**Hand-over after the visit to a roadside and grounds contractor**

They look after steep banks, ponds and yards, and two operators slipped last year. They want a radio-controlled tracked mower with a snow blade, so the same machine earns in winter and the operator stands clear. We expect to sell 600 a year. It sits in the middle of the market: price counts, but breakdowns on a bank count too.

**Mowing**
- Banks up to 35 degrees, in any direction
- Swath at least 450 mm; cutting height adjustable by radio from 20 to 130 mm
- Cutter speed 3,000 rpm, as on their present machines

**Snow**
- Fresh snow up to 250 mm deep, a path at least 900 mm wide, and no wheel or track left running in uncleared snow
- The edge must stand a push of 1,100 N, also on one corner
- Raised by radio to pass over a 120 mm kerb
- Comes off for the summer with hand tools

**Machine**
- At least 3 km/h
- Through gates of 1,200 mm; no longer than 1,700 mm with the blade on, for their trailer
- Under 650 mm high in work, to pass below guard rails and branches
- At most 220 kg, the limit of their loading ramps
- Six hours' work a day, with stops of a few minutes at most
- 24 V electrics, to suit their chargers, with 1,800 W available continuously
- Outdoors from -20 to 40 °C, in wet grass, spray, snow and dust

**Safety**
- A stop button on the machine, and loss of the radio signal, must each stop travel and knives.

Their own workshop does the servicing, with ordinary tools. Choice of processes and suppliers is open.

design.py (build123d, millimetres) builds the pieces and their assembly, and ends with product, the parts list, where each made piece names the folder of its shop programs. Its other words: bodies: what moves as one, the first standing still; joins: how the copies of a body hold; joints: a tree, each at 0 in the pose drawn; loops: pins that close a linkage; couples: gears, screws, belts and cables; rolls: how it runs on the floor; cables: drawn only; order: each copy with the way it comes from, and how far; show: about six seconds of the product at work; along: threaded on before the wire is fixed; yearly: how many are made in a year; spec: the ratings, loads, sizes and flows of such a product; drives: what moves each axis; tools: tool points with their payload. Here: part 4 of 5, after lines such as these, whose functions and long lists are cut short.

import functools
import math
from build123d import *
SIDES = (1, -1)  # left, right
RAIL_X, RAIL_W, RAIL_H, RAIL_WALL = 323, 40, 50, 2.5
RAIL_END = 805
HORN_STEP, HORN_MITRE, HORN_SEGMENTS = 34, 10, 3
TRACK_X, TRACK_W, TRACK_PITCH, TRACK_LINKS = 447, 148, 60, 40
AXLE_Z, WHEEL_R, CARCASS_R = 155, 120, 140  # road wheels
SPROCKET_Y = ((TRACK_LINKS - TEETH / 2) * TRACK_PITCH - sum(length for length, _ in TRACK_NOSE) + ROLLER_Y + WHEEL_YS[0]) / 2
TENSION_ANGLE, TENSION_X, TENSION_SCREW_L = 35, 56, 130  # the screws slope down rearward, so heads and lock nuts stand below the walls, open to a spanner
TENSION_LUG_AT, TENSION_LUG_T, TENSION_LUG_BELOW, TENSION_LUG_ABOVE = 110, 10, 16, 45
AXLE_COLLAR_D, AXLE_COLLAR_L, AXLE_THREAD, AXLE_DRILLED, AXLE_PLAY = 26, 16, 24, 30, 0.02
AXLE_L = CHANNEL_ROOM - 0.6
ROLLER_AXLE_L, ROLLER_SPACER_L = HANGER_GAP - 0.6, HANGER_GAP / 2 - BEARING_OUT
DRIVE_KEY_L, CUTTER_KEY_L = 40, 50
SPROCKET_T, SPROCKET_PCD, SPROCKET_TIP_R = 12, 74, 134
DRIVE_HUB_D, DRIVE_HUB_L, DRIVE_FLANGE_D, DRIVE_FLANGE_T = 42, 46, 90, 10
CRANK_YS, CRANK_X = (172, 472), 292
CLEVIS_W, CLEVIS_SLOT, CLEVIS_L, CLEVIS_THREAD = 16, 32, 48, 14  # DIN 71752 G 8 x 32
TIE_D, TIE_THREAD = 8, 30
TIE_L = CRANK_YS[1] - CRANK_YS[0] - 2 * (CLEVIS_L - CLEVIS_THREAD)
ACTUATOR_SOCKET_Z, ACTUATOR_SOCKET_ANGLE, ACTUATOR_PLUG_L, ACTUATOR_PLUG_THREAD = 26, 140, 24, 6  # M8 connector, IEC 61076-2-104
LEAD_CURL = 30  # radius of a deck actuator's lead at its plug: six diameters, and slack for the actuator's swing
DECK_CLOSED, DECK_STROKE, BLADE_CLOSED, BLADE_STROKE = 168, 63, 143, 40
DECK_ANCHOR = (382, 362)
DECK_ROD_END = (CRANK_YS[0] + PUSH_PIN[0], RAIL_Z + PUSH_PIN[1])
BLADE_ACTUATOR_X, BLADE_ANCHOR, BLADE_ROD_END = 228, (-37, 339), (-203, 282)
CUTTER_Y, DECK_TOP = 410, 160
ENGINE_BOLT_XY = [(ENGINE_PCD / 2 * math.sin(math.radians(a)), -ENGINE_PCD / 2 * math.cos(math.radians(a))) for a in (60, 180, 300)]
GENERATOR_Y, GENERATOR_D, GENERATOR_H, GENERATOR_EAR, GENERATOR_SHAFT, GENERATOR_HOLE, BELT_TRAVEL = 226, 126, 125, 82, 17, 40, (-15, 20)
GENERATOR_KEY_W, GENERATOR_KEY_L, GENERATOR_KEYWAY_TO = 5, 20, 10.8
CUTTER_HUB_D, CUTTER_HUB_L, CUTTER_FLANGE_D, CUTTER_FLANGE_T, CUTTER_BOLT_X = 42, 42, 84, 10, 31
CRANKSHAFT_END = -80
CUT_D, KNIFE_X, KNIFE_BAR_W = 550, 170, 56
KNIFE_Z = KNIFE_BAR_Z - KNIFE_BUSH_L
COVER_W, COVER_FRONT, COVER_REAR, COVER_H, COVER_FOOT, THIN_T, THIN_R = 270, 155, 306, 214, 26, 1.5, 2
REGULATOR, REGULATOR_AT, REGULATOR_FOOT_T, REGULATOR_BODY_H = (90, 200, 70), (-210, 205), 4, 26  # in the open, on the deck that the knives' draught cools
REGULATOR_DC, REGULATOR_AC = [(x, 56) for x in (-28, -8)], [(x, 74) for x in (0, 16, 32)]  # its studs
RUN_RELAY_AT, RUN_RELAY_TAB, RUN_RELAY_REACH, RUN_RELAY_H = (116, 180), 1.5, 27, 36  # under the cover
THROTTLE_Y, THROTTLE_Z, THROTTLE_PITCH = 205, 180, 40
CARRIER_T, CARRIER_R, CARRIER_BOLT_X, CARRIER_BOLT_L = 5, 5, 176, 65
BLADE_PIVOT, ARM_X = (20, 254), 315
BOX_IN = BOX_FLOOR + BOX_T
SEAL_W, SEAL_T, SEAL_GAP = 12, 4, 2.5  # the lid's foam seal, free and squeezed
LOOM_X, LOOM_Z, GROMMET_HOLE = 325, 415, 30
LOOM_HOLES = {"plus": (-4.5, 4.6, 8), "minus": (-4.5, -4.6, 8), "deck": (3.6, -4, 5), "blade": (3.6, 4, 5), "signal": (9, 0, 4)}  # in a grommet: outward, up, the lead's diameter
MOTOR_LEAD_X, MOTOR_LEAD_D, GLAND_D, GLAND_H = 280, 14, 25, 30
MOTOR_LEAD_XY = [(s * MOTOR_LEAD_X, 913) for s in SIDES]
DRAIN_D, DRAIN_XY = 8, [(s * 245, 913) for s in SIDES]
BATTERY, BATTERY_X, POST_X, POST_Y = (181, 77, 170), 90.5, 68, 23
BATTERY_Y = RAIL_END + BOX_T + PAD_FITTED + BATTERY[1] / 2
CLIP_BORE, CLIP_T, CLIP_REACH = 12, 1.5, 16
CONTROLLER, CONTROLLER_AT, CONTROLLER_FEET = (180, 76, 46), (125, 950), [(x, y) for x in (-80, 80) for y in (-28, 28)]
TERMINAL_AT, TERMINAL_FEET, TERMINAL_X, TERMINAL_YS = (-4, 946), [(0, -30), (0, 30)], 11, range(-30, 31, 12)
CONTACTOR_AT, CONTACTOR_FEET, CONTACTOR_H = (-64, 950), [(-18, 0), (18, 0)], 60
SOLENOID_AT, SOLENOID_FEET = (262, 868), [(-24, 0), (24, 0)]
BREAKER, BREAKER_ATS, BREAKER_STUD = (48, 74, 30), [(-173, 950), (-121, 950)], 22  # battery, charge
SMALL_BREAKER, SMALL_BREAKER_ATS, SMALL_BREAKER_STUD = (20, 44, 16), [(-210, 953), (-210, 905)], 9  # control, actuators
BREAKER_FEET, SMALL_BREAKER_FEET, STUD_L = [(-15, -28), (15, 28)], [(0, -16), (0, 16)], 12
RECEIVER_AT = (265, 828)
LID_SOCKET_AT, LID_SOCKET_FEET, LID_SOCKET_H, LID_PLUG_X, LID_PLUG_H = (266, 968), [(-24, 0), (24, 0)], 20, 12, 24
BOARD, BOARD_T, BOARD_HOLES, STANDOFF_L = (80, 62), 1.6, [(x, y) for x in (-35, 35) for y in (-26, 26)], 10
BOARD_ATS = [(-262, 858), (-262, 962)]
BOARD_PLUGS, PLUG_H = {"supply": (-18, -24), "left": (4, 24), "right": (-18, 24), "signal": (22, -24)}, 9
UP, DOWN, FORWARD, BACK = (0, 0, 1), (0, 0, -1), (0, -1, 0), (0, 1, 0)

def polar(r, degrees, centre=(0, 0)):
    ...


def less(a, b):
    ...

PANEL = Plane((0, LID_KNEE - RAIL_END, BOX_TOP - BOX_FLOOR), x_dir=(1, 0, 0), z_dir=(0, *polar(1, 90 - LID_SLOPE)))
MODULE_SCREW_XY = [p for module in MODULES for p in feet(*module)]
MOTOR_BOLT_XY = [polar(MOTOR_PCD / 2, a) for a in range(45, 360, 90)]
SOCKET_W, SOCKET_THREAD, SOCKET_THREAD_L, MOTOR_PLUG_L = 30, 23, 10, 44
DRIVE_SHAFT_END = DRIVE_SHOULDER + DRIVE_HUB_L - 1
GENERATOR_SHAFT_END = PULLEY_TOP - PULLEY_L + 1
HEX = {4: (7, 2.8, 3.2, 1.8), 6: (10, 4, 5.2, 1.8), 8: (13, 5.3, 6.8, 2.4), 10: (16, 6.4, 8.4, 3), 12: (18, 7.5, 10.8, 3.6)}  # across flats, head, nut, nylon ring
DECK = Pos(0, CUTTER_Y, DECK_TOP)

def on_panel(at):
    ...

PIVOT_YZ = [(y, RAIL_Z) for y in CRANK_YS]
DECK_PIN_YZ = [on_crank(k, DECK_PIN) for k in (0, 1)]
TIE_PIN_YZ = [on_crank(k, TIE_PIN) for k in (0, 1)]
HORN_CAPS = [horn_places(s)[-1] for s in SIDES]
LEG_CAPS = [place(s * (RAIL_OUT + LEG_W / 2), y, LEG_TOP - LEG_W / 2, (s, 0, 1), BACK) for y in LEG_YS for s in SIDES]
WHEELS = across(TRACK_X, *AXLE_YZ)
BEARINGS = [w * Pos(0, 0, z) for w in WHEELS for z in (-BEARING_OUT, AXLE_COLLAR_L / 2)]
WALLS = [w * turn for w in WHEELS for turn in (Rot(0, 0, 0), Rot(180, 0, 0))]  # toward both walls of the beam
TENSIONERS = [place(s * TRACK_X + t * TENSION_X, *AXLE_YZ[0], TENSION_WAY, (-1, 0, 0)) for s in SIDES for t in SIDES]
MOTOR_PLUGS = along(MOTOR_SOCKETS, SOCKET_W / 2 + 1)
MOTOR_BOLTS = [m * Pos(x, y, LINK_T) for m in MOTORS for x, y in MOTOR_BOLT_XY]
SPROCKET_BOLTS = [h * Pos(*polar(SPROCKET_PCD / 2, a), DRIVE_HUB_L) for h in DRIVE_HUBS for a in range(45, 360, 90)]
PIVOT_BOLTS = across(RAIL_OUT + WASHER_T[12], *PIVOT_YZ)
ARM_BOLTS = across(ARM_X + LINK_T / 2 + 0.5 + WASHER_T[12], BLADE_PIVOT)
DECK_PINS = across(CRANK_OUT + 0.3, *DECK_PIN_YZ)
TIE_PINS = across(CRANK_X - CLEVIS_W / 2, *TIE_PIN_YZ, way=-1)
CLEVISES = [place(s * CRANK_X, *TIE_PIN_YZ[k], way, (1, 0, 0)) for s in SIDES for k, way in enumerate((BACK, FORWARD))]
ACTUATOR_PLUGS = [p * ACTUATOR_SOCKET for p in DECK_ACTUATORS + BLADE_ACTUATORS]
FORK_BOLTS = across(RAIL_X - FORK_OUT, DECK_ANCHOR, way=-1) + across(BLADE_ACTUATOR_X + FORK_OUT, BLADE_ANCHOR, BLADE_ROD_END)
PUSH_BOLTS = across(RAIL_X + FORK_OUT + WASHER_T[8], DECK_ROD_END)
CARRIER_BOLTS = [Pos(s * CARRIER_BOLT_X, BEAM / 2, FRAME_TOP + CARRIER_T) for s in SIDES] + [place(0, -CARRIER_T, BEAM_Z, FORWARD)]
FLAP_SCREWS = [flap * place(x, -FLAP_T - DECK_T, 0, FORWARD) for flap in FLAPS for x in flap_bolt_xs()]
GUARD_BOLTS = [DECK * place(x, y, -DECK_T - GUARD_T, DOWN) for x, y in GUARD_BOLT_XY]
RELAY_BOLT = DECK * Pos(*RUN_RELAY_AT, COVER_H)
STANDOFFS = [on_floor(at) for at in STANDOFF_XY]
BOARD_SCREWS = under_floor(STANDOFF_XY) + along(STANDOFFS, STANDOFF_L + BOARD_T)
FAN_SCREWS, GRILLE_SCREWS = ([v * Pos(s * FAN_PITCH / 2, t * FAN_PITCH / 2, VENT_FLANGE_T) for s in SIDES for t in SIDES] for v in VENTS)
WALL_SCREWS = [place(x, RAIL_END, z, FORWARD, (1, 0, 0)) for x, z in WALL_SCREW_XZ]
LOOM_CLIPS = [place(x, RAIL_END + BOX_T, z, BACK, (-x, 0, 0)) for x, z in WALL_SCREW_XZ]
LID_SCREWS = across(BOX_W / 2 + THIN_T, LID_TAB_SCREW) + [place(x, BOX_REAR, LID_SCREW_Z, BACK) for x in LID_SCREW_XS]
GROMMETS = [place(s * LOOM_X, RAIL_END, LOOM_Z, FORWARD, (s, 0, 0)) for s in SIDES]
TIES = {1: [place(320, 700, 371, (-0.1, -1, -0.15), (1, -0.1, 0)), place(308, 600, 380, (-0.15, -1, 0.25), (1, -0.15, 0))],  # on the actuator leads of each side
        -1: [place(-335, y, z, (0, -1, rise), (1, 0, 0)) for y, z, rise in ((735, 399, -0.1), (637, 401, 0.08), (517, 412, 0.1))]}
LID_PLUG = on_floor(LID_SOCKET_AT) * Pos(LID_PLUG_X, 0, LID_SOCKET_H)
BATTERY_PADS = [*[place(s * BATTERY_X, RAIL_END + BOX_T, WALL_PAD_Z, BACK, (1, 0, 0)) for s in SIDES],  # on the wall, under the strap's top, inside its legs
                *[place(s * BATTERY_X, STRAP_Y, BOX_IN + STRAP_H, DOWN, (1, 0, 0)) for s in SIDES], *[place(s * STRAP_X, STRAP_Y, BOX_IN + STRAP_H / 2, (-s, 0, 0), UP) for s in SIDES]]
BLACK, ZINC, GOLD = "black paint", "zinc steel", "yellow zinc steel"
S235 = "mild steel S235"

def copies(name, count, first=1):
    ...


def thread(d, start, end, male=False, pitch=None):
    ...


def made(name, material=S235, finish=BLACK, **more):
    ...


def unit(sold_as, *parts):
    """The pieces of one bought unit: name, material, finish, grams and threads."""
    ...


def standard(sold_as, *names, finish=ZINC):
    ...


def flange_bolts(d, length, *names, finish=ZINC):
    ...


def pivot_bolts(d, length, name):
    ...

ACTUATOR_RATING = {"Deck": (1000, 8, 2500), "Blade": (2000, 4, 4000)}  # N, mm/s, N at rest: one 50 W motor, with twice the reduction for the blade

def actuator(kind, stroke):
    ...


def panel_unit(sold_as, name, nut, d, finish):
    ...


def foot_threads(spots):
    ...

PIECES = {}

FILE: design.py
for entry in (
    *[made(name) for name in ("Rail", "Rail sleeve", "Beam sleeve", "Bearer sleeve", "Front beam", "Rear beam", "Horn segment", "Horn cap", "Leg", "Leg cap", "Box bearer", "Track beam", "Roller hanger", "Motor plate", "Anchor lug", "Front crank", "Lift ear", "Cross bar",
                              "Rear crank", "Deck", "Doubler", "Belt guard", "Deck lug", "Clamp strip", "Carrier", "Carrier lug", "Arm bracket")],
    *[made(name, "structural steel S355") for name in ("Blade", "End rib", "Long rib", "Push arm", "Blade lug", "Battery strap")],
    made("Knife bar", "structural steel S355", ZINC),  # plated, so that no thick coat creeps under its bolts
    *[made(name, "steel DC01") for name in ("Generator cover", "Box tray", "Box end", "Lid", "Vent grille", "Battery stop")],
    *[made(name, "steel C45", ZINC) for name in ("Engine pulley", "Generator pulley")],
    made("Tension lug", threads=[thread(10, (0, 0, -TENSION_LUG_T / 2), (0, 0, TENSION_LUG_T / 2))]),
    *[made(name, "ductile iron", ZINC) for name in ("Idler", "Wheel", "Roller")],
    *[made(name, "steel C45", ZINC, threads=[thread(12, (0, 0, s * length / 2), (0, 0, s * (length / 2 - AXLE_THREAD))) for s in SIDES]) for name, length in (("Axle", AXLE_L), ("Roller axle", ROLLER_AXLE_L))],
    made("Axle spacer", "steel C45", ZINC), made("Roller spacer", "steel C45", ZINC), made("Push spacer", "free-cutting steel 11SMnPb30", ZINC),
    made("Sprocket", "wear steel 450 HB"),
    made("Sprocket hub", "steel C45", ZINC, threads=[thread(8, (*polar(SPROCKET_PCD / 2, a), DRIVE_HUB_L - SPROCKET_T), (*polar(SPROCKET_PCD / 2, a), DRIVE_HUB_L - SPROCKET_T - DRIVE_FLANGE_T)) for a in range(45, 360, 90)]),
    made("Pivot sleeve", "phosphor bronze", "bronze"),
    made("Tie rod", S235, ZINC, threads=[thread(8, (0, 0, 0), (0, 0, TIE_THREAD), True), thread(8, (0, 0, TIE_L), (0, 0, TIE_L - TIE_THREAD), True)]),
    made("Flap", "rubber EPDM", "black rubber"), made("Battery pad", "foam", "black rubber"),  # closed-cell EPDM
    made("Cutter hub", "steel C45", ZINC, threads=[thread(8, (s * CUTTER_BOLT_X, 0, 0), (s * CUTTER_BOLT_X, 0, CUTTER_FLANGE_T)) for s in SIDES]),
    made("Blade edge", "wear steel 450 HB"),
    made("Knife", "alloy steel 42CrMo4", "blackened steel"), made("Knife bush", "alloy steel 42CrMo4", ZINC),
    made("Relay board", "FR4", "green"),
    unit(f"rubber track {TRACK_W} x {TRACK_PITCH} x {TRACK_LINKS}, with steel cores and cords", ("Track", "rubber", "#3a3a3c rubber", 10000)),
    unit("brushless planetary gear motor 24 V 800 W, 43:1, 70 rpm, 92 N m, Hall sensors, spring brake 6 N m with hand release, angle socket",
         ("Gearmotor case", "aluminium and steel", "dark grey paint", 6500, *[thread(8, (x, y, 0), (x, y, -18)) for x, y in MOTOR_BOLT_XY]),
         ("Gearmotor socket", "zinc", "nickel", 80, thread(SOCKET_THREAD, (0, 0, SOCKET_W / 2 + 1), (0, 0, SOCKET_W / 2 + 1 + SOCKET_THREAD_L), True, 1)),
         ("Gearmotor shaft", "steel", "steel", 510, thread(10, (0, 0, DRIVE_SHAFT_END), (0, 0, DRIVE_SHAFT_END - 26)))),
    unit("keyed hybrid plug, 3 x 50 A and 7 signal poles, IP67", ("Motor plug", "zinc", "nickel", 70, thread(SOCKET_THREAD, (0, 0, 0), (0, 0, SOCKET_THREAD_L), pitch=1))),
    actuator("Deck", DECK_STROKE), actuator("Blade", BLADE_STROKE),
    unit("keyed plug M8 x 1, 2 poles, 4 A, IP67, moulded on its lead", ("Actuator plug", "TPU", "black plastic", 4, thread(8, (0, 0, 0), (0, 0, -ACTUATOR_PLUG_THREAD), True, 1))),
    unit("petrol engine 224 cc, 4.4 kW, vertical shaft 25 mm, electric and recoil start",
         ("Engine crankcase", "aluminium", "#4a4b4e paint", 12000, *[thread(8, (x, y, 0), (x, y, 20)) for x, y in ENGINE_BOLT_XY]),
         ("Engine shroud", "PP", "#38393d plastic", 1300), ("Engine valve cover", "steel", ZINC, 150), ("Engine plug cap", "steel and bakelite", ZINC, 45), ("Engine muffler", "steel", "#2a2a2d paint", 950),
         ("Engine plug boot", "rubber", "black rubber", 6), ("Engine air cleaner", "PP", "#303136 plastic", 400), ("Engine tank", "HDPE", "#2a2a2d plastic", 500),
         ("Engine crankshaft", "steel", "steel", 530, thread(10, (0, 0, CRANKSHAFT_END), (0, 0, CRANKSHAFT_END + 30)))),
    unit("permanent-magnet generator 28 V 2000 W, shaft 17 mm",
         ("Generator case", "aluminium and steel", "aluminium", 4000, *[thread(8, (s * GENERATOR_EAR, 0, 0), (s * GENERATOR_EAR, 0, 16)) for s in SIDES]),
         ("Generator shaft", "steel", "steel", 165, thread(8, (0, 0, GENERATOR_SHAFT_END), (0, 0, GENERATOR_SHAFT_END + 22)))),
    unit("V-belt XPZ 730, 9.7 x 8", ("V-belt", "rubber", "black rubber", 50)),
    unit("rectifier and charge regulator 28 V 70 A, potted, finned", ("Regulator", "aluminium", "aluminium", 1300)),
    unit("sealed changeover relay, 24 V coil, 30 A, with mounting tab and keyed plug", ("Run relay", "PA6", "black plastic", 40)),
    unit("throttle lever with friction stop and Bowden cable", ("Throttle lever", "PA6", "dark grey plastic", 140, *[thread(4, (s * THROTTLE_PITCH / 2, 0, 0), (s * THROTTLE_PITCH / 2, 0, 12)) for s in SIDES])),
    unit("radio transmitter 2.4 GHz, 8 channels", ("Transmitter", "ABS", "#dcdce4 plastic", 480), ("Transmitter handle", "steel", "chrome", 15)),
    unit("sealed lead-acid battery 12 V 24 Ah", ("Battery", "ABS and lead", "#1f6f68 plastic", 6500)),
    unit("dual brushless motor controller 24 V, 2 x 80 A peak, with key input, and outputs for brakes, contactor, fan, starter and run relay", ("Motor controller", "aluminium", "black paint", 800, *foot_threads(CONTROLLER_FEET))),
    unit("distribution terminal block, 2 poles, 200 A", ("Terminal block", "PA6", "light grey plastic", 220, *foot_threads(TERMINAL_FEET))),
    unit("sealed DC contactor 24 V coil, 200 A", ("Contactor", "PBT", "black plastic", 350, *foot_threads(CONTACTOR_FEET))),
    unit("starter solenoid 24 V coil, 150 A", ("Starter solenoid", "steel", GOLD, 220, *foot_threads(SOLENOID_FEET))),
    *[unit(f"sealed DC circuit breaker (resettable fuse), 1 pole, {amps} A, stud terminals", (name, "PBT", "black plastic", grams, *foot_threads(spots)))
      for name, amps, grams, spots in (("Breaker", 150, 145, BREAKER_FEET), ("Charge breaker", 80, 145, BREAKER_FEET), ("Control breaker", 6, 28, SMALL_BREAKER_FEET), ("Actuator breaker", 16, 28, SMALL_BREAKER_FEET))],
    unit("keyed socket, 14 poles, 7 A, on a terminal base", ("Lid socket", "PA6", "grey plastic", 40, *foot_threads(LID_SOCKET_FEET), thread(16, (LID_PLUG_X, 0, LID_SOCKET_H), (LID_PLUG_X, 0, LID_SOCKET_H + 8), True, 1))),
    unit("keyed plug, 14 poles, 7 A", ("Lid plug", "PA6", "black plastic", 12, thread(16, (0, 0, 0), (0, 0, 8), pitch=1))),
    unit("radio receiver 2.4 GHz, 8 channels, 5 V, with aerial lead and adhesive pad", ("Receiver", "ABS", "black plastic", 15)),
    unit("axial fan 92 x 92 x 25, 24 V 3 W, 87 m3/h, closed corners", ("Fan", "PBT", "black plastic", 85)),
    unit("mushroom emergency stop with guard collar, for a 22 mm hole, latching, 2 NC, 10 A, O-ring 22 x 1", ("Emergency stop button seal", "rubber", "black rubber", 0.06),
         ("Emergency stop button body", "PA6", "yellow plastic", 23, thread(22, (0, 0, -0.5), (0, 0, -13), True, 1.5)), ("Emergency stop button head", "PA6", "red plastic", 14),
         ("Emergency stop button nut", "PA6", "grey plastic", 4, thread(22, (0, 0, -THIN_T), (0, 0, -THIN_T - 6), False, 1.5)), ("Emergency stop button contacts", "PA6", "grey plastic", 28)),
    panel_unit("panel push button switch 19 mm, latching, flush, 5 A", "Main switch", "Main switch nut", 19, "stainless steel"),
    panel_unit("panel push button switch 19 mm, momentary, flush, 5 A", "Overvoltage reset button", "Overvoltage reset nut", 19, "stainless steel"),
    panel_unit("keyed charging socket for a 22 mm hole, 2 poles, 10 A, with sealing cap", "Charging socket", "Charging socket nut", 22, "black plastic"),
    panel_unit("red LED warning lamp for a 16 mm hole, 24 V 0.5 W", "Fault lamp", "Fault lamp nut", 16, "red plastic"),
    unit("battery meter 24 V, LCD, snap-in, with gasket", ("Battery meter", "ABS", "black plastic", 22), ("Battery meter gasket", "rubber", "black rubber", 0.5)),
    unit("split multi-cable sealing grommet, EPDM, hole 30, for leads of 8, 8, 5, 5 and 4", ("Grommet", "rubber", "black rubber", 5)),
    unit("nylon cable gland M25 x 1.5, IP68, for cables of 9 to 17 mm", ("Cable gland", "PA6", "black plastic", 17, thread(GLAND_D, (0, 0, 0), (0, 0, -10), True, 1.5)),
         ("Cable gland nut", "PA6", "black plastic", 2.7, thread(GLAND_D, (0, 0, -THIN_T), (0, 0, -THIN_T - 6), False, 1.5))),
    unit(f"push-in duckbill drain valve, EPDM, hole {DRAIN_D}", ("Drain valve", "rubber", "black rubber", 0.6)),
    unit("louvred filter vent for a 92 mm fan, IP54", ("Filter vent", "ABS", "black plastic", 32), ("Filter vent mat", "foam", "black rubber", 1)),
    unit(f"self-adhesive closed-cell EPDM foam tape {SEAL_W} x {SEAL_T}", ("Lid seal", "foam", "black rubber", 9)),
    unit("cable tie 3.6 x 140, nylon, 180 N", ("Cable tie", "PA6", "black plastic", 0.3)),
    unit("ribbed end plug for round tube 20 x 2.5", ("Bar plug", "LDPE", "black plastic", 1.2)),
    panel_unit("panel-mount puck aerial 2.4 GHz, with coaxial lead", "Aerial", "Aerial nut", 16, "black plastic"),
    unit(f"nylon P-clip {CLIP_BORE} mm", ("Loom clip", "PA6", "black plastic", 2)),
    unit("clevis DIN 71752 G 8 x 32", ("Clevis", "steel", ZINC, 52, thread(8, (0, 0, CLEVIS_SLOT), (0, 0, CLEVIS_L)))),
    unit("bore circlip DIN 472 47 x 1.75", ("Circlip", "spring steel", "blackened steel", 7)),
    unit(f"parallel key DIN6885 A 8 x 7 x {DRIVE_KEY_L}", ("Drive key", "steel C45", "steel", 17)),
    unit(f"parallel key DIN6885 A 8 x 7 x {CUTTER_KEY_L}", ("Cutter key", "steel C45", "steel", 21)),
    unit(f"parallel key DIN6885 A 5 x 5 x {GENERATOR_KEY_L}", ("Generator key", "steel C45", "steel", 4)),
    unit("clevis pin ISO2341 B 12 x 24", ("Deck pin", "steel", ZINC, 30)), unit("clevis pin ISO2341 B 8 x 25", ("Tie pin", "steel", ZINC, 13)),
    unit("split pin ISO 1234 3.2 x 20, legs opened", ("Deck split pin", "mild steel", ZINC, 1.1)), unit("split pin ISO 1234 2 x 16, legs opened", ("Tie split pin", "mild steel", ZINC, 0.3)),
    unit("shaft end washer 10.5 x 40 x 4", ("Hub washer", "steel", ZINC, 37)), unit("shaft end washer 8.4 x 28 x 4", ("Generator washer", "steel", ZINC, 18)),
    unit("hexagon standoff M3 x 10, female-female, brass", ("Standoff", "brass", "brass", 2, thread(3, (0, 0, 0), (0, 0, STANDOFF_L)))),
    unit("sealed deep-groove ball bearing 6204-2RS, 20 x 47 x 14", ("Wheel bearing inner", "steel", "steel", 30), ("Wheel bearing outer", "steel", "steel", 80)),
    unit("hexagon bolt ISO 4017 M12 x 25, class 8.8, thread lock", ("Axle bolt", "steel", GOLD, 38, thread(12, (0, 0, 0), (0, 0, -25), True))),
    unit("pan head screw ISO 7045 M4 x 10, thread lock", *[(name, "steel", ZINC, 1.9, thread(4, (0, 0, 0), (0, 0, -10), True)) for name in ("Throttle screw", "Module screw")]),
    standard("ISO4017 M12x45", "Arm bolt"),
    unit(f"hexagon screw DIN 933 M10 x {TENSION_SCREW_L}, class 8.8", ("Tension screw", "steel", ZINC, 80, thread(10, (0, 0, 0), (0, 0, -TENSION_SCREW_L), True))),
    unit("hexagon bolt ISO 4017 M10 x 30, class 10.9, zinc flake", ("Knife bolt", "steel", ZINC, 28, thread(10, (0, 0, 0), (0, 0, -30), True))),
    unit("lock nut ISO 7040 M10, class 10", ("Knife nut", "steel", ZINC, 12, thread(10, (0, 0, 0), (0, 0, sum(HEX[10][2:]))))),
    pivot_bolts(12, 80, "Pivot bolt"), pivot_bolts(8, 55, "Fork bolt"), pivot_bolts(8, 75, "Push bolt"),
    flange_bolts(6, 12, "Relay bolt", "Guard bolt", "Lid screw"), flange_bolts(6, 16, "Foot bolt", "Regulator bolt"), flange_bolts(6, 20, "Flap bolt", finish=GOLD),
    flange_bolts(8, 20, "Gearmotor bolt", "Sprocket bolt", "Mounting bolt", "Generator end bolt", "Knife bar bolt"), flange_bolts(8, 35, "Box bolt"), flange_bolts(8, CARRIER_BOLT_L, "Carrier bolt"),
    flange_bolts(10, 25, "Hub bolt"), flange_bolts(10, 35, "Centre bolt"),
    standard("ISO7089 M12", "Axle washer", "Pivot washer", "Deck pin washer"), standard("ISO7089 M8", "Tie pin washer", "Fork washer", "Push washer"),
    standard("ISO4032 M10", "Tension lock nut"), standard("ISO4032 M8", "Jam nut"), standard("CLINCH M6", "Lid nut", "Guard nut"),
    standard("ISO7040 M12", "Pivot nut"), standard("ISO7040 M8", "Fork nut", "Push nut", "Carrier nut", "Box nut"),
    standard("ISO7040 M6", "Flap nut", "Foot nut", "Regulator nut", "Relay nut"), standard("ISO10511 M4", "Fan nut", "Small nut"),
    standard("ISO7045 M4x12", "Small screw"), standard("ISO7045 M4x40", "Fan screw"),
    unit("pan head screw ISO 7045 M3 x 6, thread lock", ("Board screw", "steel", ZINC, 0.7, thread(3, (0, 0, 0), (0, 0, -6), True))),
):
    PIECES |= entry
for name in ("V-belt", "Circlip", "Grommet", "Drain valve", "Bar plug", "Cable tie"):
    PIECES[name]["flexible"] = True


def numbered(names, *numbers):
    return [f"{name}-{k}" for name in names for k in numbers]


def actuator_parts(name, k):
    return numbered([f"{name} actuator {part}" for part in ("case", "motor", "cap", "nose")], k)


SIDE_NAMES = {1: "left", 2: "right"}
WHEEL_NAMES = [f"{side} {wheel}" for wheel in ("idler", "middle wheel", "rear wheel", "roller") for side in SIDE_NAMES.values()]
WHEEL_COPIES = copies("Idler", 2) + copies("Wheel", 4) + copies("Roller", 2)
ENGINE = numbered([f"Engine {part}" for part in ("crankcase", "shroud", "valve cover", "plug cap", "plug boot", "muffler", "air cleaner", "tank")], 1)
BREAKER_COPIES = numbered(["Breaker", "Charge breaker", "Control breaker", "Actuator breaker"], 1)
STOP_BUTTON = numbered([f"Emergency stop button {part}" for part in ("body", "head", "seal")], 1)
PANEL_FITTINGS = numbered([name + part for name in ("Charging socket", "Main switch", "Overvoltage reset button", "Fault lamp", "Aerial") for part in ("", " seal")], 1)
ACROSS = [1, 0, 0]

BODIES = {
    "frame": ["Front beam-1"],
    "lift shaft": ["Cross bar-1", *numbered(["Front crank", "Lift ear", "Bar plug", "Push bolt", "Push spacer", "Push nut"], 1, 2), *copies("Push washer", 4)],
    "deck": [*numbered(["Deck", "Doubler", "Belt guard", "Generator case", "Generator cover", "Regulator", "Run relay", "Relay bolt", "Relay nut", "Throttle lever", "Transmitter", "Transmitter handle", "V-belt"], 1),
             *ENGINE, *numbered(["Deck lug", "Deck pin", "Deck pin washer", "Deck split pin", "Foot bolt", "Foot nut", "Guard bolt", "Guard nut"], 1, 2, 3, 4), *copies("Mounting bolt", 5),
             *copies("Flap bolt", len(FLAP_SCREWS)), *copies("Flap nut", len(FLAP_SCREWS)), *numbered(["Flap", "Clamp strip", "Regulator bolt", "Regulator nut", "Throttle screw"], 1, 2)],
    "cutter": [*numbered(["Engine crankshaft", "Cutter key", "Engine pulley", "Cutter hub", "Knife bar", "Centre bolt"], 1), *numbered(["Knife bar bolt", "Knife bush", "Knife bolt", "Knife nut"], 1, 2)],
    "generator rotor": numbered(["Generator shaft", "Generator key", "Generator pulley", "Generator washer", "Generator end bolt"], 1),
    "blade": ["Blade-1", "Blade edge-1", *numbered(["End rib", "Long rib", "Push arm"], 1, 2), *copies("Blade lug", 4), *numbered(["Fork bolt", "Fork washer", "Fork nut"], 5, 6)],
}
JOINTS = [
    {"name": "deck crank", "type": "hinge", "on": "frame", "moves": "lift shaft", "at": [0, *PIVOT_YZ[0]], "axis": ACROSS},
    {"name": "deck hanger", "type": "hinge", "on": "lift shaft", "moves": "deck", "at": [0, *DECK_PIN_YZ[0]], "axis": ACROSS},
    {"name": "cutter", "type": "hinge", "on": "deck", "moves": "cutter", "at": [0, CUTTER_Y, DECK_TOP], "axis": list(DOWN)},
    {"name": "generator", "type": "hinge", "on": "deck", "moves": "generator rotor", "at": [0, CUTTER_Y + GENERATOR_Y, DECK_TOP], "axis": list(DOWN)},
    {"name": "blade pivot", "type": "hinge", "on": "frame", "moves": "blade", "at": [0, *BLADE_PIVOT], "axis": ACROSS},
]
LOOPS = []
COUPLES = [{"follows": "generator", "drive": "cutter", "between": ["Generator pulley-1", "Engine pulley-1"], "belt": "V-belt-1"}]
DRIVES = [{"joint": "cutter", "by": ["Engine crankcase-1", "Engine crankshaft-1"], "rated": 13, "peak": 14, "speed": 18000}]
for s, (k, side) in zip(SIDES, SIDE_NAMES.items()):
    BODIES |= {
        f"{side} sprocket": [*numbered(["Gearmotor shaft", "Drive key", "Sprocket hub", "Sprocket", "Hub washer", "Hub bolt"], k), *copies("Sprocket bolt", 4, 4 * k - 3)],
        f"{side} rear crank": [f"Rear crank-{k}"],
        f"{side} tie rod": [f"Tie rod-{k}", *numbered(["Clevis", "Jam nut"], 2 * k - 1, 2 * k), *numbered(["Tie pin", "Tie pin washer", "Tie split pin"], k, k + 2)],
        f"knife {k}": [f"Knife-{k}"],
    }
    JOINTS += [
        {"name": f"{side} track", "type": "hinge", "on": "frame", "moves": f"{side} sprocket", "at": [s * TRACK_X, SPROCKET_Y, AXLE_Z], "axis": ACROSS},
        {"name": f"{side} rear crank", "type": "hinge", "on": "frame", "moves": f"{side} rear crank", "at": [s * CRANK_X, *PIVOT_YZ[1]], "axis": ACROSS},
        {"name": f"{side} tie rod", "type": "hinge", "on": "lift shaft", "moves": f"{side} tie rod", "at": [s * CRANK_X, *TIE_PIN_YZ[0]], "axis": ACROSS},
        {"name": f"knife {k}", "type": "hinge", "on": "cutter", "moves": f"knife {k}", "at": [s * KNIFE_X, CUTTER_Y, DECK_TOP + KNIFE_Z], "axis": list(DOWN), "slack": True},
    ]
    LOOPS += [{"between": ["deck", f"{side} rear crank"], "at": [s * CRANK_X, *DECK_PIN_YZ[1]], "axis": ACROSS},
              {"between": [f"{side} tie rod", f"{side} rear crank"], "at": [s * CRANK_X, *TIE_PIN_YZ[1]], "axis": ACROSS}]
    DRIVES.append({"joint": f"{side} track", "by": [f"Gearmotor case-{k}", f"Gearmotor shaft-{k}"], "rated": 92, "peak": 180, "speed": 420, "brake": True})
    for name, lifted, x, anchor, end, closed, stroke in (("Deck", "lift shaft", RAIL_X, DECK_ANCHOR, DECK_ROD_END, DECK_CLOSED, DECK_STROKE),
                                                         ("Blade", "blade", BLADE_ACTUATOR_X, BLADE_ANCHOR, BLADE_ROD_END, BLADE_CLOSED, BLADE_STROKE)):
        stem, reach, pair = f"{side} {name.lower()}", math.dist(anchor, end), [f"{name} actuator case-{k}", f"{name} actuator rod-{k}"]
        newtons, speed, _ = ACTUATOR_RATING[name]
        BODIES |= {f"{stem} actuator": [*actuator_parts(name, k), f"Actuator plug-{k + 2 * (name == 'Blade')}"], f"{stem} rod": pair[1:]}
        JOINTS += [{"name": f"{stem} anchor", "type": "hinge", "on": "frame", "moves": f"{stem} actuator", "at": [s * x, *anchor], "axis": ACROSS},
                   {"name": f"{stem} lift", "type": "slide", "on": f"{stem} actuator", "moves": f"{stem} rod", "at": [s * x, *end], "axis": [0, *[v / reach for v in less(end, anchor)]],
                    "range": [round(closed - reach, 1), round(closed + stroke - reach, 1)], "holds_by": pair}]
        LOOPS.append({"between": [f"{stem} rod", lifted], "at": [s * x, *end], "axis": ACROSS})
        DRIVES.append({"joint": f"{stem} lift", "by": pair, "rated": newtons, "peak": round(1.2 * newtons), "speed": speed, "brake": True})  # a self-locking screw is the brake, and both of a pair run as one
for k, (name, copy, spot) in enumerate(zip(WHEEL_NAMES, WHEEL_COPIES, WHEELS), 1):
    side = 2 - k % 2
    BODIES[name] = [copy, f"Circlip-{k}", *copies("Wheel bearing outer", 2, 2 * k - 1)]
    JOINTS.append({"name": name, "type": "hinge", "on": "frame", "moves": name, "at": list(spot.position), "axis": ACROSS})
    COUPLES.append({"follows": name, "drive": f"{SIDE_NAMES[side]} track", "between": [copy, f"Sprocket-{side}"], "belt": f"Track-{side}"})

WELDS = [("Doubler-1", "Deck-1"), ("Blade edge-1", "Blade-1"), ("Battery stop-1", "Box tray-1"), *[(lug, "Deck-1") for lug in copies("Deck lug", 4)], *[(lug, "Carrier-1") for lug in copies("Carrier lug", 4)],
         *zip(copies("Leg cap", 4), copies("Leg", 4)), *[(lug, "Blade-1") for lug in copies("Blade lug", 4)], *[(sleeve, "Front beam-1") for sleeve in copies("Beam sleeve", 3)]]
for k in SIDE_NAMES:
    horn = ["Front beam-1", *copies("Horn segment", HORN_SEGMENTS, HORN_SEGMENTS * (k - 1) + 1), f"Horn cap-{k}"]
    WELDS += [*[(other, f"Rail-{k}") for other in ("Front beam-1", "Rear beam-1", f"Box bearer-{k}", *numbered(["Rail sleeve", "Leg"], k, k + 2), *copies("Anchor lug", 2, 2 * k - 1))],
              *zip(horn, horn[1:]), *[(other, f"Track beam-{k}") for other in (*numbered(["Leg"], k, k + 2), *numbered(["Roller hanger", "Tension lug"], 2 * k - 1, 2 * k), f"Motor plate-{k}")],
              *[(f"Tension lug-{j}", f"Roller hanger-{j}") for j in (2 * k - 1, 2 * k)], (f"Motor plate-{k}", f"Leg-{k + 2}"),
              *[(other, "Cross bar-1") for other in numbered(["Front crank", "Lift ear"], k)], (f"Arm bracket-{k}", "Carrier-1"), (f"Box end-{k}", "Box tray-1"),
              *[(other, "Blade-1") for other in numbered(["End rib", "Long rib", "Push arm"], k)], *[(rib, end) for rib in copies("Long rib", 2) for end in numbered(["End rib", "Push arm"], k)],
              *[(sleeve, f"Box bearer-{k}") for sleeve in copies("Bearer sleeve", 2, 2 * k - 1)]]
JOINS = [
    *[[a, b, "weld"] for a, b in WELDS],
    *[[f"Wheel bearing outer-{k}", WHEEL_COPIES[(k - 1) // 2], "press"] for k in range(1, len(BEARINGS) + 1)],
    *[[f"Lid nut-{k}", f"Box end-{k}" if k in SIDE_NAMES else "Box tray-1", "press"] for k in range(1, len(LID_SCREWS) + 1)],  # clinched: the sheet flows into the nut's groove
    *[[plug, "Cross bar-1", "press"] for plug in copies("Bar plug", 2)],
    *[[nut, "Deck-1", "press"] for nut in copies("Guard nut", len(GUARD_BOLTS))],
    ["Transmitter-1", "Generator cover-1", "rests"], ["Receiver-1", "Box tray-1", "glue"], ["Lid seal-1", "Lid-1", "glue"], ["Battery meter-1", "Lid-1", "snap"],
    *[[pad, "Box tray-1", "glue"] for pad in copies("Battery pad", 2)], *[[pad, "Battery strap-1", "glue"] for pad in copies("Battery pad", 4, 3)],
]


def put(names, way=None, travel=0):
    return {"put": [names] if isinstance(names, str) else names, **({"from": list(way), "travel": travel} if way else {})}


def axial(name, places, travel, first=1, way=1):
    """Steps that bring each copy in along its own z."""
    steps = {}
    for k, spot in enumerate(places, first):
        steps.setdefault(tuple(round(way * v, 4) + 0.0 for v in spot.z_axis.direction), []).append(f"{name}-{k}")
    return [put(names, direction, travel) for direction, names in steps.items()]


def sideways(name, travel, count=2, way=1):
    return [put([f"{name}-{k}" for k in range(first, count + 1, 2)], (s * way, 0, 0), travel) for first, s in zip(SIDE_NAMES, SIDES)]


def in_place(names, how):
    return {"put": names, "in_place": how}


def group(name, *steps):
    return {"group": name, "steps": list(steps)}


def wheel_steps(k, spot):
    out, rings = tuple(round(v) for v in spot.z_axis.direction), ["Wheel bearing inner", "Wheel bearing outer"]
    axle, spacer, j = ("Roller axle", "Roller spacer", k - 6) if "roller" in WHEEL_NAMES[k - 1] else ("Axle", "Axle spacer", k)
    # the circlip is squeezed shut with pliers to go in
    return [group(WHEEL_NAMES[k - 1], put(WHEEL_COPIES[k - 1]), put(numbered(rings, 2 * k - 1), out, 60), put(f"{axle}-{j}", out, 120), put(numbered(rings, 2 * k), out, 80),
                  in_place([f"Circlip-{k}"], "opened"), *axial(spacer, WALLS[2 * k - 2:2 * k], 60, 2 * j - 1)),
            put(f"@{WHEEL_NAMES[k - 1]}", DOWN, 200),
            *axial("Axle washer", WALLS[2 * k - 2:2 * k], 10, 2 * k - 1), *axial("Axle bolt", WALLS[2 * k - 2:2 * k], 30, 2 * k - 1)]


def tie_rod_steps(k):
    ends = CLEVISES[2 * k - 2:2 * k]
    return [group(f"tie rod {k}", put(f"Tie rod-{k}"), *axial("Jam nut", ends, 30, 2 * k - 1, -1), *axial("Clevis", ends, 20, 2 * k - 1, -1)),
            {"put": [f"@tie rod {k}"], "path": [[0, 4, 0], [0, 0, 120]]}]


def fork_nut_steps(first):
    return [step for name in ("Fork washer", "Fork nut") for step in axial(name, FORK_BOLTS[first - 1:first + 1], 28, first, -1)]


PANEL_OUT = [round(v, 4) for v in PANEL.z_dir]
PANEL_IN = [-v for v in PANEL_OUT]
ORDER = [
    # the welded frame
    put("Front beam-1"), *axial("Beam sleeve", CARRIER_BOLTS, 45), put(copies("Rail", 2), BACK, 50), *sideways("Rail sleeve", 50, 4), put("Rear beam-1", UP, 60),
    *[put(f"Horn segment-{HORN_SEGMENTS * j + k}", UP, 60) for j in (0, 1) for k in range(1, HORN_SEGMENTS + 1)],
    *axial("Horn cap", HORN_CAPS, 20), *sideways("Leg", 40, 4), *axial("Leg cap", LEG_CAPS, 20),
    put(copies("Box bearer", 2), DOWN, 40), put(copies("Bearer sleeve", 4), UP, 25), *sideways("Track beam", 40),
    put(copies("Roller hanger", 4), DOWN, 110), put(copies("Tension lug", 4), DOWN, 70), put(copies("Motor plate", 2), BACK, 60), put(copies("Anchor lug", 4), UP, 30),
    # running gear
    *[step for k, spot in enumerate(WHEELS, 1) for step in wheel_steps(k, spot)],
    *axial("Tension lock nut", TENSIONERS, 20), *axial("Tension screw", TENSIONERS, TENSION_SCREW_L - 15),
    *[put(numbered(["Gearmotor case", "Gearmotor socket", "Gearmotor shaft"], k), (-s, 0, 0), 110) for k, s in zip(SIDE_NAMES, SIDES)], *axial("Gearmotor bolt", MOTOR_BOLTS, 30),
    *[put(f"Drive key-{k}", (0, s, 0), 20) for k, s in zip(SIDE_NAMES, SIDES)], *sideways("Sprocket hub", 60), *sideways("Sprocket", 30), *axial("Sprocket bolt", SPROCKET_BOLTS, 30),
    *sideways("Hub washer", 10), *sideways("Hub bolt", 30),
    # lift cranks
    group("lift shaft", put("Cross bar-1"), *sideways("Front crank", 70), *sideways("Lift ear", 20), *sideways("Bar plug", 15), *sideways("Pivot sleeve", 12)), put("@lift shaft", UP, 200),
    put(copies("Pivot sleeve", 2, 3), UP, 60), *sideways("Rear crank", 20, way=-1), *axial("Pivot washer", PIVOT_BOLTS, 10), *axial("Pivot bolt", PIVOT_BOLTS, 85),
    *axial("Pivot washer", PIVOT_BOLTS, 30, 7, -1), *axial("Pivot nut", PIVOT_BOLTS, 30, 1, -1),
    # the deck is built on a bench
    group("deck", put("Deck-1"), put("Doubler-1", DOWN, 120), put(copies("Deck lug", 4), UP, 20), put(copies("Guard nut", 4), UP, 10), put([*ENGINE, "Engine crankshaft-1"], UP, 100),
          put(["Generator case-1", "Generator shaft-1"], UP, 260), put(copies("Mounting bolt", 5), DOWN, 30), put(["Cutter key-1", "Generator key-1"], ACROSS, 20),
          put(["Engine pulley-1", "Generator pulley-1"], DOWN, 110), put("Generator washer-1", DOWN, 10), put("Generator end bolt-1", DOWN, 30),
          in_place(["V-belt-1"], "wound"),  # endless: laid on with the generator slid forward
          put("Belt guard-1", DOWN, 110), put(copies("Guard bolt", 4), DOWN, 15), put("Cutter hub-1", DOWN, 60),
          group("knives", put("Knife bar-1"), put(copies("Knife", 2), DOWN, 10), put(copies("Knife bush", 2), DOWN, 15), put(copies("Knife bolt", 2), DOWN, 35), put(copies("Knife nut", 2), UP, 25)),
          put("@knives", DOWN, 40), put(copies("Knife bar bolt", 2), DOWN, 25), put("Centre bolt-1", DOWN, 45),
          *[put(f"{name}-{k}", way, 10) for k, way in enumerate((FORWARD, BACK), 1) for name in ("Flap", "Clamp strip")], *axial("Flap bolt", FLAP_SCREWS, 25), *axial("Flap nut", FLAP_SCREWS, 20, way=-1),
          put("Regulator-1", UP, 40), put(copies("Regulator bolt", 2), UP, 20), put(copies("Regulator nut", 2), DOWN, 20),
          group("cover", put("Generator cover-1"), put("Throttle lever-1", (-1, 0, 0), 10), put(copies("Throttle screw", 2), ACROSS, 15),
                put("Run relay-1", DOWN, 230), put("Relay bolt-1", UP, 15), put("Relay nut-1", DOWN, 15)),
          put("@cover", UP, 280), put(copies("Foot bolt", 4), UP, 20), put(copies("Foot nut", 4), DOWN, 20)),
    put("@deck", DOWN, 480), *axial("Deck pin", DECK_PINS, 26), *axial("Deck pin washer", DECK_PINS, 15, way=-1), in_place(copies("Deck split pin", 4), "opened"),
    *[step for k in SIDE_NAMES for step in tie_rod_steps(k)], *axial("Tie pin", TIE_PINS, 28), *axial("Tie pin washer", TIE_PINS, 10, way=-1), in_place(copies("Tie split pin", 4), "opened"),
    *[{"put": [*actuator_parts("Deck", k), f"Deck actuator rod-{k}"], "path": [[0, 0, 32], [0, 10, 0], [0, 0, 100]]} for k in SIDE_NAMES],
    *[{"put": [f"Fork bolt-{k}"], "path": [[-s * 80, 0, 0], [0, 0, 150]]} for k, s in zip(SIDE_NAMES, SIDES)], *fork_nut_steps(1),
    put(copies("Push spacer", 2), FORWARD, 60), *axial("Push washer", PUSH_BOLTS, 10), *axial("Push bolt", PUSH_BOLTS, 80), *axial("Push washer", PUSH_BOLTS, 30, 3, -1), *axial("Push nut", PUSH_BOLTS, 30, way=-1),
    in_place(copies("Track", 2), "wound"),  # endless: levered over the idlers, which are drawn back and then tightened
    # the electrical box
    group("box", put("Box tray-1"), put("Battery stop-1", UP, 240), *sideways("Box end", 10), *axial("Lid nut", LID_SCREWS, 10, way=-1), *axial("Grommet", GROMMETS, 10),
          put(copies("Cable gland", 2), UP, 15), put(copies("Cable gland nut", 2), DOWN, 12), put(copies("Drain valve", 2), DOWN, 10),
          put(copies("Loom clip", 2), BACK, 40), *axial("Small screw", WALL_SCREWS, 15, 5), *axial("Small nut", WALL_SCREWS, 12, 5, -1),
          put(["Motor controller-1", "Terminal block-1", "Contactor-1", "Starter solenoid-1", "Lid socket-1", *BREAKER_COPIES], UP, 240),
          {"put": ["Receiver-1"], "path": [[0, 0, 70], [0, 14, 0], [0, 0, 170]]}, put(copies("Module screw", len(MODULE_SCREW_XY)), DOWN, 15),
          put(copies("Standoff", len(STANDOFFS)), UP, 20), *axial("Board screw", BOARD_SCREWS[:len(STANDOFFS)], 10), put(copies("Relay board", 2), UP, 30),
          *axial("Board screw", BOARD_SCREWS[len(STANDOFFS):], 10, len(STANDOFFS) + 1)),
    put(copies("Motor plug", 2), UP, 70), put("@box", UP, 120), put(copies("Box bolt", 4), UP, 40), put(copies("Box nut", 4), DOWN, 14),
    *[put(numbered(["Filter vent", "Filter vent mat"], k), (s, 0, 0), 10) for k, s in zip(SIDE_NAMES, SIDES)], put("Fan-1", UP, 170), put("Vent grille-1", UP, 175), *axial("Fan screw", FAN_SCREWS, 45), *axial("Fan nut", FAN_SCREWS, 15, way=-1),
    *axial("Small screw", GRILLE_SCREWS, 15), *axial("Small nut", GRILLE_SCREWS, 12, way=-1),
    {"put": copies("Battery pad", 2), "path": [[0, 30, 0], [0, 0, 150]]}, *[{"put": [battery], "path": [[0, 0, 16], [0, 16, 0], [0, 0, 230]]} for battery in copies("Battery", 2)],
    group("strap", put("Battery strap-1"), *axial("Battery pad", BATTERY_PADS[2:], 20, 3)), {"put": ["@strap"], "path": [[0, 0, 30], [0, 12, 0], [0, 0, 210]]},
    put(copies("Foot bolt", 2, 5), UP, 20), put(copies("Foot nut", 2, 5), DOWN, 20),
    put("Lid plug-1", UP, 15),
    group("lid", put("Lid-1"), put("Lid seal-1", PANEL_IN, 30), put([*STOP_BUTTON, *PANEL_FITTINGS, "Battery meter-1", "Battery meter gasket-1"], PANEL_OUT, 40),
          put(["Emergency stop button nut-1", "Charging socket nut-1", "Main switch nut-1", "Overvoltage reset nut-1", "Fault lamp nut-1", "Aerial nut-1"], PANEL_IN, 35), put("Emergency stop button contacts-1", PANEL_IN, 10)),
    put("@lid", UP, 240), *axial("Lid screw", LID_SCREWS, 15),
    # the blade
    group("carrier", put("Carrier-1"), put(copies("Carrier lug", 4), UP, 50), put(copies("Arm bracket", 2), FORWARD, 60)), put("@carrier", FORWARD, 60),
    *axial("Carrier bolt", CARRIER_BOLTS, 65), *axial("Carrier nut", CARRIER_BOLTS, 22, way=-1),
    *[put([*actuator_parts("Blade", k), f"Blade actuator rod-{k}"], FORWARD, 80) for k in SIDE_NAMES], *axial("Fork bolt", FORK_BOLTS[2:4], 58, 3), *fork_nut_steps(3),
    group("blade", put("Blade-1"), put("Blade edge-1", FORWARD, 40), put(copies("End rib", 2), BACK, 60), put(copies("Long rib", 2), BACK, 60), *sideways("Push arm", 10), put(copies("Blade lug", 4), BACK, 40),
          *axial("Pivot sleeve", ARM_BOLTS, 12, 5, -1)),

    put("@blade", FORWARD, 80), *axial("Pivot washer", ARM_BOLTS, 10, 5), *axial("Arm bolt", ARM_BOLTS, 50), *axial("Pivot nut", ARM_BOLTS, 25, 5, -1),
    *axial("Fork bolt", FORK_BOLTS[4:], 58, 5), *fork_nut_steps(5),
    *axial("Actuator plug", ACTUATOR_PLUGS, 10), in_place(copies("Cable tie", len(TIES[1] + TIES[-1])), "tied"),
    put(["Transmitter-1", "Transmitter handle-1"], UP, 60),
]


def lead(d, colour, *stations):
    """A cable through stations: a point, then if need be its direction, and the body that it is fast to from there on."""
    points, body, through = [Vector(station[0]) for station in stations], "frame", []
    for k, (_, *more) in enumerate(stations):
        body = next((m for m in more if isinstance(m, str)), body)
        given = [Vector(m) for m in more if not isinstance(m, str)]
        way = given[0] if given else (points[k + 1] - points[k]).normalized() + (points[k] - points[k - 1]).normalized()
        through.append([body, [round(v, 1) for v in points[k]], [round(v, 3) for v in way.normalized()]])
    return {"d": d, "finish": f"{colour} rubber", "through": through}


def arch(a, b, top, r=30):
    """Up from one terminal, over at that height, and down to the other."""
    a, b = Vector(a), Vector(b)
    span = Vector(b.X - a.X, b.Y - a.Y)
    way, r = span.normalized(), min(r, span.length / 2)
    crown = [Vector(a.X, a.Y, top) + way * run for run in sorted({r, span.length - r})]
    risers = [[(Vector(p.X, p.Y, top - r), d)] * (top - r > p.Z + 2) for p, d in ((a, UP), (b, DOWN))]
    return [(a, UP), *risers[0], *[(p, way) for p in crown], *risers[1], (b, DOWN)]


def terminal(at, x, y, z):
    return at[0] + x, at[1] + y, BOX_IN + z


def plug(board, name):
    return terminal(BOARD_ATS[board], *BOARD_PLUGS[name], STANDOFF_L + BOARD_T + PLUG_H)


def behind_panel(at, depth, x=0):
    return (on_panel(at) * Pos(x, 0, -depth)).position


def through_wall(s, hole):
    """Out through its own hole in the grommet on that side."""
    x, z, _ = LOOM_HOLES[hole]
    return [((s * (LOOM_X + x), RAIL_END + y, LOOM_Z + z), FORWARD) for y in (8, -4)]


def through_clip(s, hole):
    """A thin lead is held by the clip above the grommet."""
    x, z, _ = LOOM_HOLES[hole]
    cx, cy, cz = (LOOM_CLIPS[s > 0] * Pos(0, -CLIP_REACH, CLIP_BORE / 2 + CLIP_T)).position + Vector(0, x - 5.4, 0.65 * z)
    return [((cx - s * 50, cy + 14, cz - 8),), *[((cx + s * run, cy, cz), (s, 0, 0)) for run in (-6, 6)], ((s * (LOOM_X + x), RAIL_END + 28, LOOM_Z + z + 19), DOWN), *through_wall(s, hole)]


def under_clip(s, hole):
    """A thick lead sweeps into the grommet on the level."""
    x, z, _ = LOOM_HOLES[hole]
    return [((s * (LOOM_X + x - 30), RAIL_END + 38, LOOM_Z + z), (s, 0, 0)), *through_wall(s, hole)]


def to_panel(pin, at, depth, x=0):
    """From a pin of the lid's plug to a fitting, by a loop that lets the lid be lifted far enough to unplug it."""
    u, v = (3.2 * (k - 1.5) for k in divmod(pin, 4))
    start, end, out = (LID_PLUG * Pos(u, v, LID_PLUG_H)).position, behind_panel(at, depth, x), Vector(PANEL_OUT)
    turn, z = end.X - 70, 386 + u
    return [(start, UP), ((start.X, start.Y, 348), UP), ((238, 955 + v, z), RIGHT), ((turn + 24, 955 + v, z), RIGHT), ((turn, 930, z), FORWARD), ((turn + 24, 904, z), ACROSS),
            (end - out * 30 - Vector(14, 0, 0),), (end - out * 10, out), (end, out)]


def to_lid_socket(start, k, z):
    """Along the rear wall at that height, to a terminal of the lid's socket."""
    x, y, _ = end = LID_TERMINALS[k]
    return [(start, UP), ((start[0] + 14, (start[1] + 990) / 2, z - 4),), ((min(start[0] + 60, 215), 990, z), ACROSS), ((222, 990, z), ACROSS), ((x, y, z - 30), DOWN), (end, DOWN)]


def off_post(post, x, y):
    """From a battery's post rearward, and down behind it."""
    px, py, pz = post
    return [((px, py + 7, pz), BACK), ((px, py + 20, pz), BACK), ((x, y, pz - 34), DOWN)]


RIGHT = (-1, 0, 0)
DECK_CURL = ((-LEAD_CURL, 0, LEAD_CURL), (1, 0, 0))
POSTS = [(s * BATTERY_X + t * POST_X, BATTERY_Y + POST_Y, BOX_IN + BATTERY[2] + 5.5) for s in SIDES for t in SIDES]  # minus, the two of the link, plus
PLUS, MINUS = ([terminal(TERMINAL_AT, s * TERMINAL_X, y, 32) for y in TERMINAL_YS] for s in (-1, 1))
(MAIN_IN, MAIN_OUT), (CHARGE_IN, CHARGE_OUT) = ([terminal(at, 0, -s * BREAKER_STUD, BREAKER[2] + STUD_L) for s in SIDES] for at in BREAKER_ATS)
(CONTROL_IN, CONTROL_OUT), (LIFTS_IN, LIFTS_OUT) = ([terminal(at, 0, s * SMALL_BREAKER_STUD, SMALL_BREAKER[2] + STUD_L) for s in SIDES] for at in SMALL_BREAKER_ATS)
CONTACTOR_IN, CONTACTOR_OUT = (terminal(CONTACTOR_AT, 0, s * 15, CONTACTOR_H + STUD_L) for s in SIDES)
COIL = [terminal(CONTACTOR_AT, 19.5, -s * 6, CONTACTOR_H + 8) for s in SIDES]
SOLENOID_OUT, SOLENOID_IN = (terminal(SOLENOID_AT, s * 12, 0, 72) for s in SIDES)
SOLENOID_COIL = [terminal(SOLENOID_AT, 0, s * 13, 56) for s in SIDES]
POWER_PLUS, SIGNALS, POWER_MINUS, OUTPUTS, LEFT_MOTOR, RIGHT_MOTOR = (terminal(CONTROLLER_AT, x, y, CONTROLLER[2] - 8) for x in (-72, 72) for y in (-22, 0, 22))
SERVO_SOCKETS = [terminal(RECEIVER_AT, -17, y, 9) for y in (-7, 0, 7)]
LID_TERMINALS = [terminal(LID_SOCKET_AT, x, y, LID_SOCKET_H) for x in (-20, -13, -6) for y in (6, -6)]
GLAND_TOPS = [(x, y, BOX_IN + GLAND_H) for x, y in MOTOR_LEAD_XY]
RELAY_COIL, RELAY_CONTACT = ((RELAY_BOLT * Pos(s * 6, RUN_RELAY_REACH, -THIN_T - RUN_RELAY_H)).position for s in SIDES)


def regulator_stud(at):
    return (DECK * Pos(*REGULATOR_AT) * Pos(*at, REGULATOR_BODY_H + STUD_L)).position


def to_motor(s):
    x, y, z = GLAND_TOPS[s < 0]
    return [((x, y, z), DOWN), ((x, y, BOX_IN - 10), DOWN), ((MOTOR_PLUGS[s < 0] * Pos(0, 0, MOTOR_PLUG_L)).position, DOWN)]


def from_board(board, s):
    """From a relay board's plug out through the grommet on that side, and along through the ties."""
    x, y, _ = start = plug(board, "left" if s > 0 else "right")
    z = 6 * board - 3
    if s > 0:
        across_box = [((x, y, 345), UP), ((x + 50, 905, 402 + z),), ((-100, 896, 412 + z), ACROSS), ((170, 896, 412 + z), ACROSS), ((215, 872, 440 + z),)]
    else:
        across_box = [((x, y, 335), UP), ((-232, y - 14, 375 + z),), ((-214, 862, 425 + z),)]
    tied = [((tie * Pos(0, 5 * board - 2.5, run)).position, tie.z_axis.direction) for tie in TIES[s] for run in (-2, 2)]
    return [(start, UP), *across_box, *through_clip(s, ("deck", "blade")[board]), ((s * 330, 768, 402 + z),), *tied]


def into_actuator(k, body, *curl):
    """curl: a point and a direction before the plug, in the plug's own axes; x runs along the actuator."""
    end = Plane(ACTUATOR_PLUGS[k] * Pos(0, 0, ACTUATOR_PLUG_L))
    return [*[(end.from_local_coords(at), end.from_local_coords(way) - end.origin, body) for at, way in curl], (end.origin, -end.z_dir)]


def down_to_blade(s):
    """Both actuators have their socket on the same side."""
    over_beam = [((262, 24, 346),), ((238, -2, 357),), ((204, -12, 352),), ((180, -38, 338),)] if s > 0 else [((-264, 40, 337),), ((-260, -6, 337),), ((-276, -40, 336),)]
    return [((s * 303, 278, 398),), ((s * 303, 256, 350),), ((s * 305, 218, 328.5), FORWARD), ((s * 305, 160, 328.5),), ((s * 290, 105, 331),), *over_beam,
            *into_actuator(2 + (s < 0), f"{SIDE_NAMES[1 + (s < 0)]} blade actuator", ((0, -36, 15), (0, 0.77, 0.64)))]


def to_engine(x, z, end):
    """It hangs in a loop beside the engine, which leaves slack for the deck's whole lift."""
    return [((321 + x, 765, 400 + z),), ((305 + x, 712, 372 + z),), ((265 + x, 620, 376 + z),), ((230 + x, 520, 372 + z),),
            ((230 + x, 432, 360 + z),), ((234 + x, 380, 316), DOWN), ((220 + x, 412, 276 + z), (-0.5, 1, 0)), ((166, end[1], end[2]), RIGHT, "deck"), (end, RIGHT)]


def to_regulator(hole, stud):
    """It curls down beside the generator's cover, which leaves slack for the deck's whole lift."""
    z, end = LOOM_HOLES[hole][1], regulator_stud(stud)
    return [*under_clip(-1, hole), ((-316, 765, 399 + z),), ((-290, 724, 372 + z),), ((-240, 712, 360 + z),), ((-194, 694, 340 + z),), ((-182, 650, 312 + z),), ((end.X + 14, 640 - z, 278 + z),),
            (end + Vector(0, 0, 16), DOWN, "deck"), (end, DOWN)]


def phase(k):
    """From the generator out by the cover's open back, and round to the regulator."""
    x, y, z, end = 8 * k - 8, CUTTER_Y + GENERATOR_Y, DECK_TOP + GENERATOR_H, regulator_stud(REGULATOR_AC[2 - k])
    return [((x, y, z), UP, "deck"), ((x, y + 28, z + 28), BACK), ((x - 2, y + 48, z + 28), BACK), ((-36, 724 + 8 * k, z + 28), RIGHT), ((-146, 724 + 8 * k, z + 28), RIGHT),
            ((end.X, end.Y + 18 + 4 * k, z - 15),), (end + Vector(0, 0, 20), DOWN), (end, DOWN)]


# Rails
#   24 V battery: two 12 V 24 Ah in series, and a 150 A breaker on the plus lead; it feeds the contactor and the control breaker.
#   28 V charge: generator 70 A, regulator and an 80 A breaker, to the battery's side of the contactor.
#   24 V switched, from the 200 A contactor to the 200 A terminal block: motor controller 2 x 42 A (2 x 80 A peak), starter 60 A at a standstill,
#     and by a 16 A breaker the relay boards, 2 x 5 A. That is 94 A rated and 170 A for seconds, which the thermal breaker holds.
#   24 V control, 6 A breaker and main switch: the controller's key input, and by the stop button's first NC contact the contactor's coil.
#     The charging socket lies between that breaker and the main switch, for a mains charger of up to 5 A.
#   5 V 1 A: made in the motor controller, for the receiver and the Hall sensors; each relay board makes its own.
# Cores, of copper with 105 C insulation, by the lead's diameter
#   10: 25 mm2, battery to controller. 8: 16 mm2, charge and starter. 7: 10 mm2, one for each of the generator's phases, 57 A.
#   14: hybrid, 3 x 6 mm2 for 42 A (80 A peak), five Hall cores and two for the brake.
# Drivers and inputs
#   Receiver: its aerial stands on the lid; servo leads go to the motor controller and to each relay board.
#   Travel motors, their Hall sensors and spring brakes: the controller's two channels, one hybrid cable each through a gland in the floor to a plug on the motor.
#   Deck actuators: relay board 1. Blade actuators: relay board 2. Their limit switches are inside them; the leads leave by the front wall and end in plugs.
#   Contactor coil, starter solenoid and fan: the controller's outputs. It drops the contactor on loss of signal, and reads the engine's speed from the ignition.
#   Ignition: the run relay on the deck grounds its stop wire at rest. The controller's run output holds the relay in through the stop button's second NC contact,
#     so the button, the main switch, a lost signal or a broken lead to the deck each stop the engine.
#   Meter, fault lamp and overvoltage reset lie between the controller's signal plug and the minus terminal. All wires of the lid but the aerial's pass its plug.
CABLES = [
    lead(10, "red", *[((x - s * 7, y, z), RIGHT) for s, (x, y, z) in zip(SIDES, POSTS[1:3])]),
    lead(10, "red", *off_post(POSTS[3], MAIN_IN[0] + 8, MAIN_IN[1]), (MAIN_IN, DOWN)),
    lead(10, "red", *arch(MAIN_OUT, CONTACTOR_IN, 384, 33)),
    lead(10, "red", *arch(CONTACTOR_OUT, PLUS[5], 384, 35)),
    lead(10, "red", *arch(PLUS[0], POWER_PLUS, 352, 35)),
    lead(10, "black", *arch(MINUS[1], POWER_MINUS, 350, 33)),
    lead(10, "black", *off_post(POSTS[0], POSTS[0][0], 928), ((124, 934, 374), RIGHT), ((41, 940, 374), RIGHT), ((*MINUS[2][:2], 340), DOWN), (MINUS[2], DOWN)),
    lead(MOTOR_LEAD_D, "black", *arch(LEFT_MOTOR, GLAND_TOPS[0], 361, 46)[:-1], *to_motor(1)),
    lead(MOTOR_LEAD_D, "black", (RIGHT_MOTOR, UP), ((*RIGHT_MOTOR[:2], 358), UP), ((150, 978, 404), RIGHT), ((-170, 978, 404), RIGHT), ((-244, 943, 404), (-0.77, -0.64, 0)),
         ((*GLAND_TOPS[1][:2], 358), DOWN), *to_motor(-1)),
    lead(8, "red", (PLUS[1], UP), ((*PLUS[1][:2], 335), UP), ((25, 900, 370), ACROSS), ((185, 899, 378), ACROSS), ((226, 884, 378), (1, -0.65, 0)), (SOLENOID_IN, DOWN)),
    lead(8, "black", (SOLENOID_OUT, UP), ((*SOLENOID_OUT[:2], 385), UP), ((298, 848, 419), (0.8, -0.6, 0.1)), *through_wall(1, "plus"), *to_engine(-4.5, 4.6, (141, 452, 296))),
    lead(8, "black", (MINUS[3], UP), ((*MINUS[3][:2], 350), UP), ((60, 912, 398),), ((180, 899, 400), ACROSS), ((236, 866, 406),), *under_clip(1, "minus"), *to_engine(-4.5, -4.6, (141, 452, 284))),
    lead(8, "black", (CHARGE_IN, UP), ((*CHARGE_IN[:2], 340), UP), ((-165, 902, 384),), ((-228, 866, 412),), *to_regulator("plus", REGULATOR_DC[0])),
    lead(8, "black", (MINUS[4], UP), ((*MINUS[4][:2], 355), UP), ((-45, 925, 400),), ((-170, 903, 398),), ((-232, 866, 402),), *to_regulator("minus", REGULATOR_DC[1])),
    lead(8, "red", *arch(CHARGE_OUT, MAIN_OUT, 346)),
    *[lead(7, "black", *phase(k)) for k in range(3)],
    lead(5, "black", *from_board(0, 1), ((289, 510, 406),), ((271, 440, 436),), *into_actuator(0, "left deck actuator", DECK_CURL)),
    lead(5, "black", *from_board(0, -1), ((-358, 445, 432),), *into_actuator(1, "right deck actuator", DECK_CURL)),
    lead(5, "black", *from_board(1, 1), ((302, 500, 412),), ((306, 410, 430),), ((302, 320, 430),), *down_to_blade(1)),
    lead(5, "black", *from_board(1, -1), ((-330, 385, 428),), ((-308, 318, 428),), *down_to_blade(-1)),
    lead(4, "black", ((-COVER_W / 2 - 11, CUTTER_Y + THROTTLE_Y, DECK_TOP + THROTTLE_Z - 48), DOWN, "deck"), ((-148, 588, 245),), ((-150, 500, 235),), ((-146, 410, 258),), ((-125, 380, 282),), ((-88, 377, 285), ACROSS)),
    lead(5, "red", *arch(PLUS[3], LIFTS_IN, 368)),
    *[lead(4, "red", *arch(LIFTS_OUT, plug(k, "supply"), 336 + 6 * k, 20)) for k in (0, 1)],
    *[lead(4, "black", (MINUS[5], UP), ((*MINUS[5][:2], 335), UP), ((-25, 987, 360 + 5 * k), RIGHT), ((-190, 987, 360 + 5 * k), RIGHT), ((x + 24, y + 16, 352),), ((x + 4, y, 322), DOWN), ((x + 4, y, z), DOWN))
      for k, (x, y, z) in enumerate(plug(board, "supply") for board in (0, 1))],
    lead(5, "red", *arch(MAIN_OUT, CONTROL_IN, 339)),
    lead(3, "grey", (SERVO_SOCKETS[0], UP), ((*SERVO_SOCKETS[0][:2], 312), UP), ((218, 846, 343),), ((200, 890, 343),), ((90, 915, 343),), ((*SIGNALS[:2], 325), DOWN), (SIGNALS, DOWN)),
    *[lead(3, "grey", (SERVO_SOCKETS[k + 1], UP), ((*SERVO_SOCKETS[k + 1][:2], 308), UP), ((214, 860, 334 + 4 * k),), ((176, 894, 334 + 4 * k), RIGHT), ((-190, 894, 334 + 4 * k), RIGHT),
           ((*plug(k, "signal")[:2], 310), DOWN), (plug(k, "signal"), DOWN)) for k in (0, 1)],
    *[lead(4, colour, *to_lid_socket(start, k, z)) for k, (colour, start, z) in enumerate((("red", CONTROL_OUT, 376), ("red", COIL[1], 371), ("grey", SIGNALS, 348), ("black", MINUS[5], 343)))],
    lead(3, "blue", *arch(OUTPUTS, LID_TERMINALS[4], 338, 15)),
    lead(4, "blue", (LID_TERMINALS[5], UP), ((*LID_TERMINALS[5][:2], 380), UP), ((215, 915, 416),), ((160, 893, 421), RIGHT), ((-170, 893, 421), RIGHT), ((-212, 866, 440),), *through_clip(-1, "signal"),
         ((-326, 765, 392),), ((-296, 716, 362),), ((-240, 700, 350),), ((-190, 716, 350),), ((-140, 746, 335), ACROSS, "deck"), ((70, 742, 318), ACROSS),
         ((RELAY_COIL.X, 690, 310), FORWARD), ((RELAY_COIL.X, RELAY_COIL.Y + 24, 310), FORWARD), (RELAY_COIL, UP)),
    lead(4, "black", (RELAY_CONTACT, DOWN, "deck"), ((RELAY_CONTACT.X, RELAY_CONTACT.Y + 30, 300), BACK), ((70, 722, 298), RIGHT), ((-122, 726, 290), RIGHT), ((-145, 701, 282), FORWARD),
         ((-141, 570, 272), FORWARD), ((-108, 530, 275),), ((-60, 482.5, 280), (0.64, -0.77, 0))),
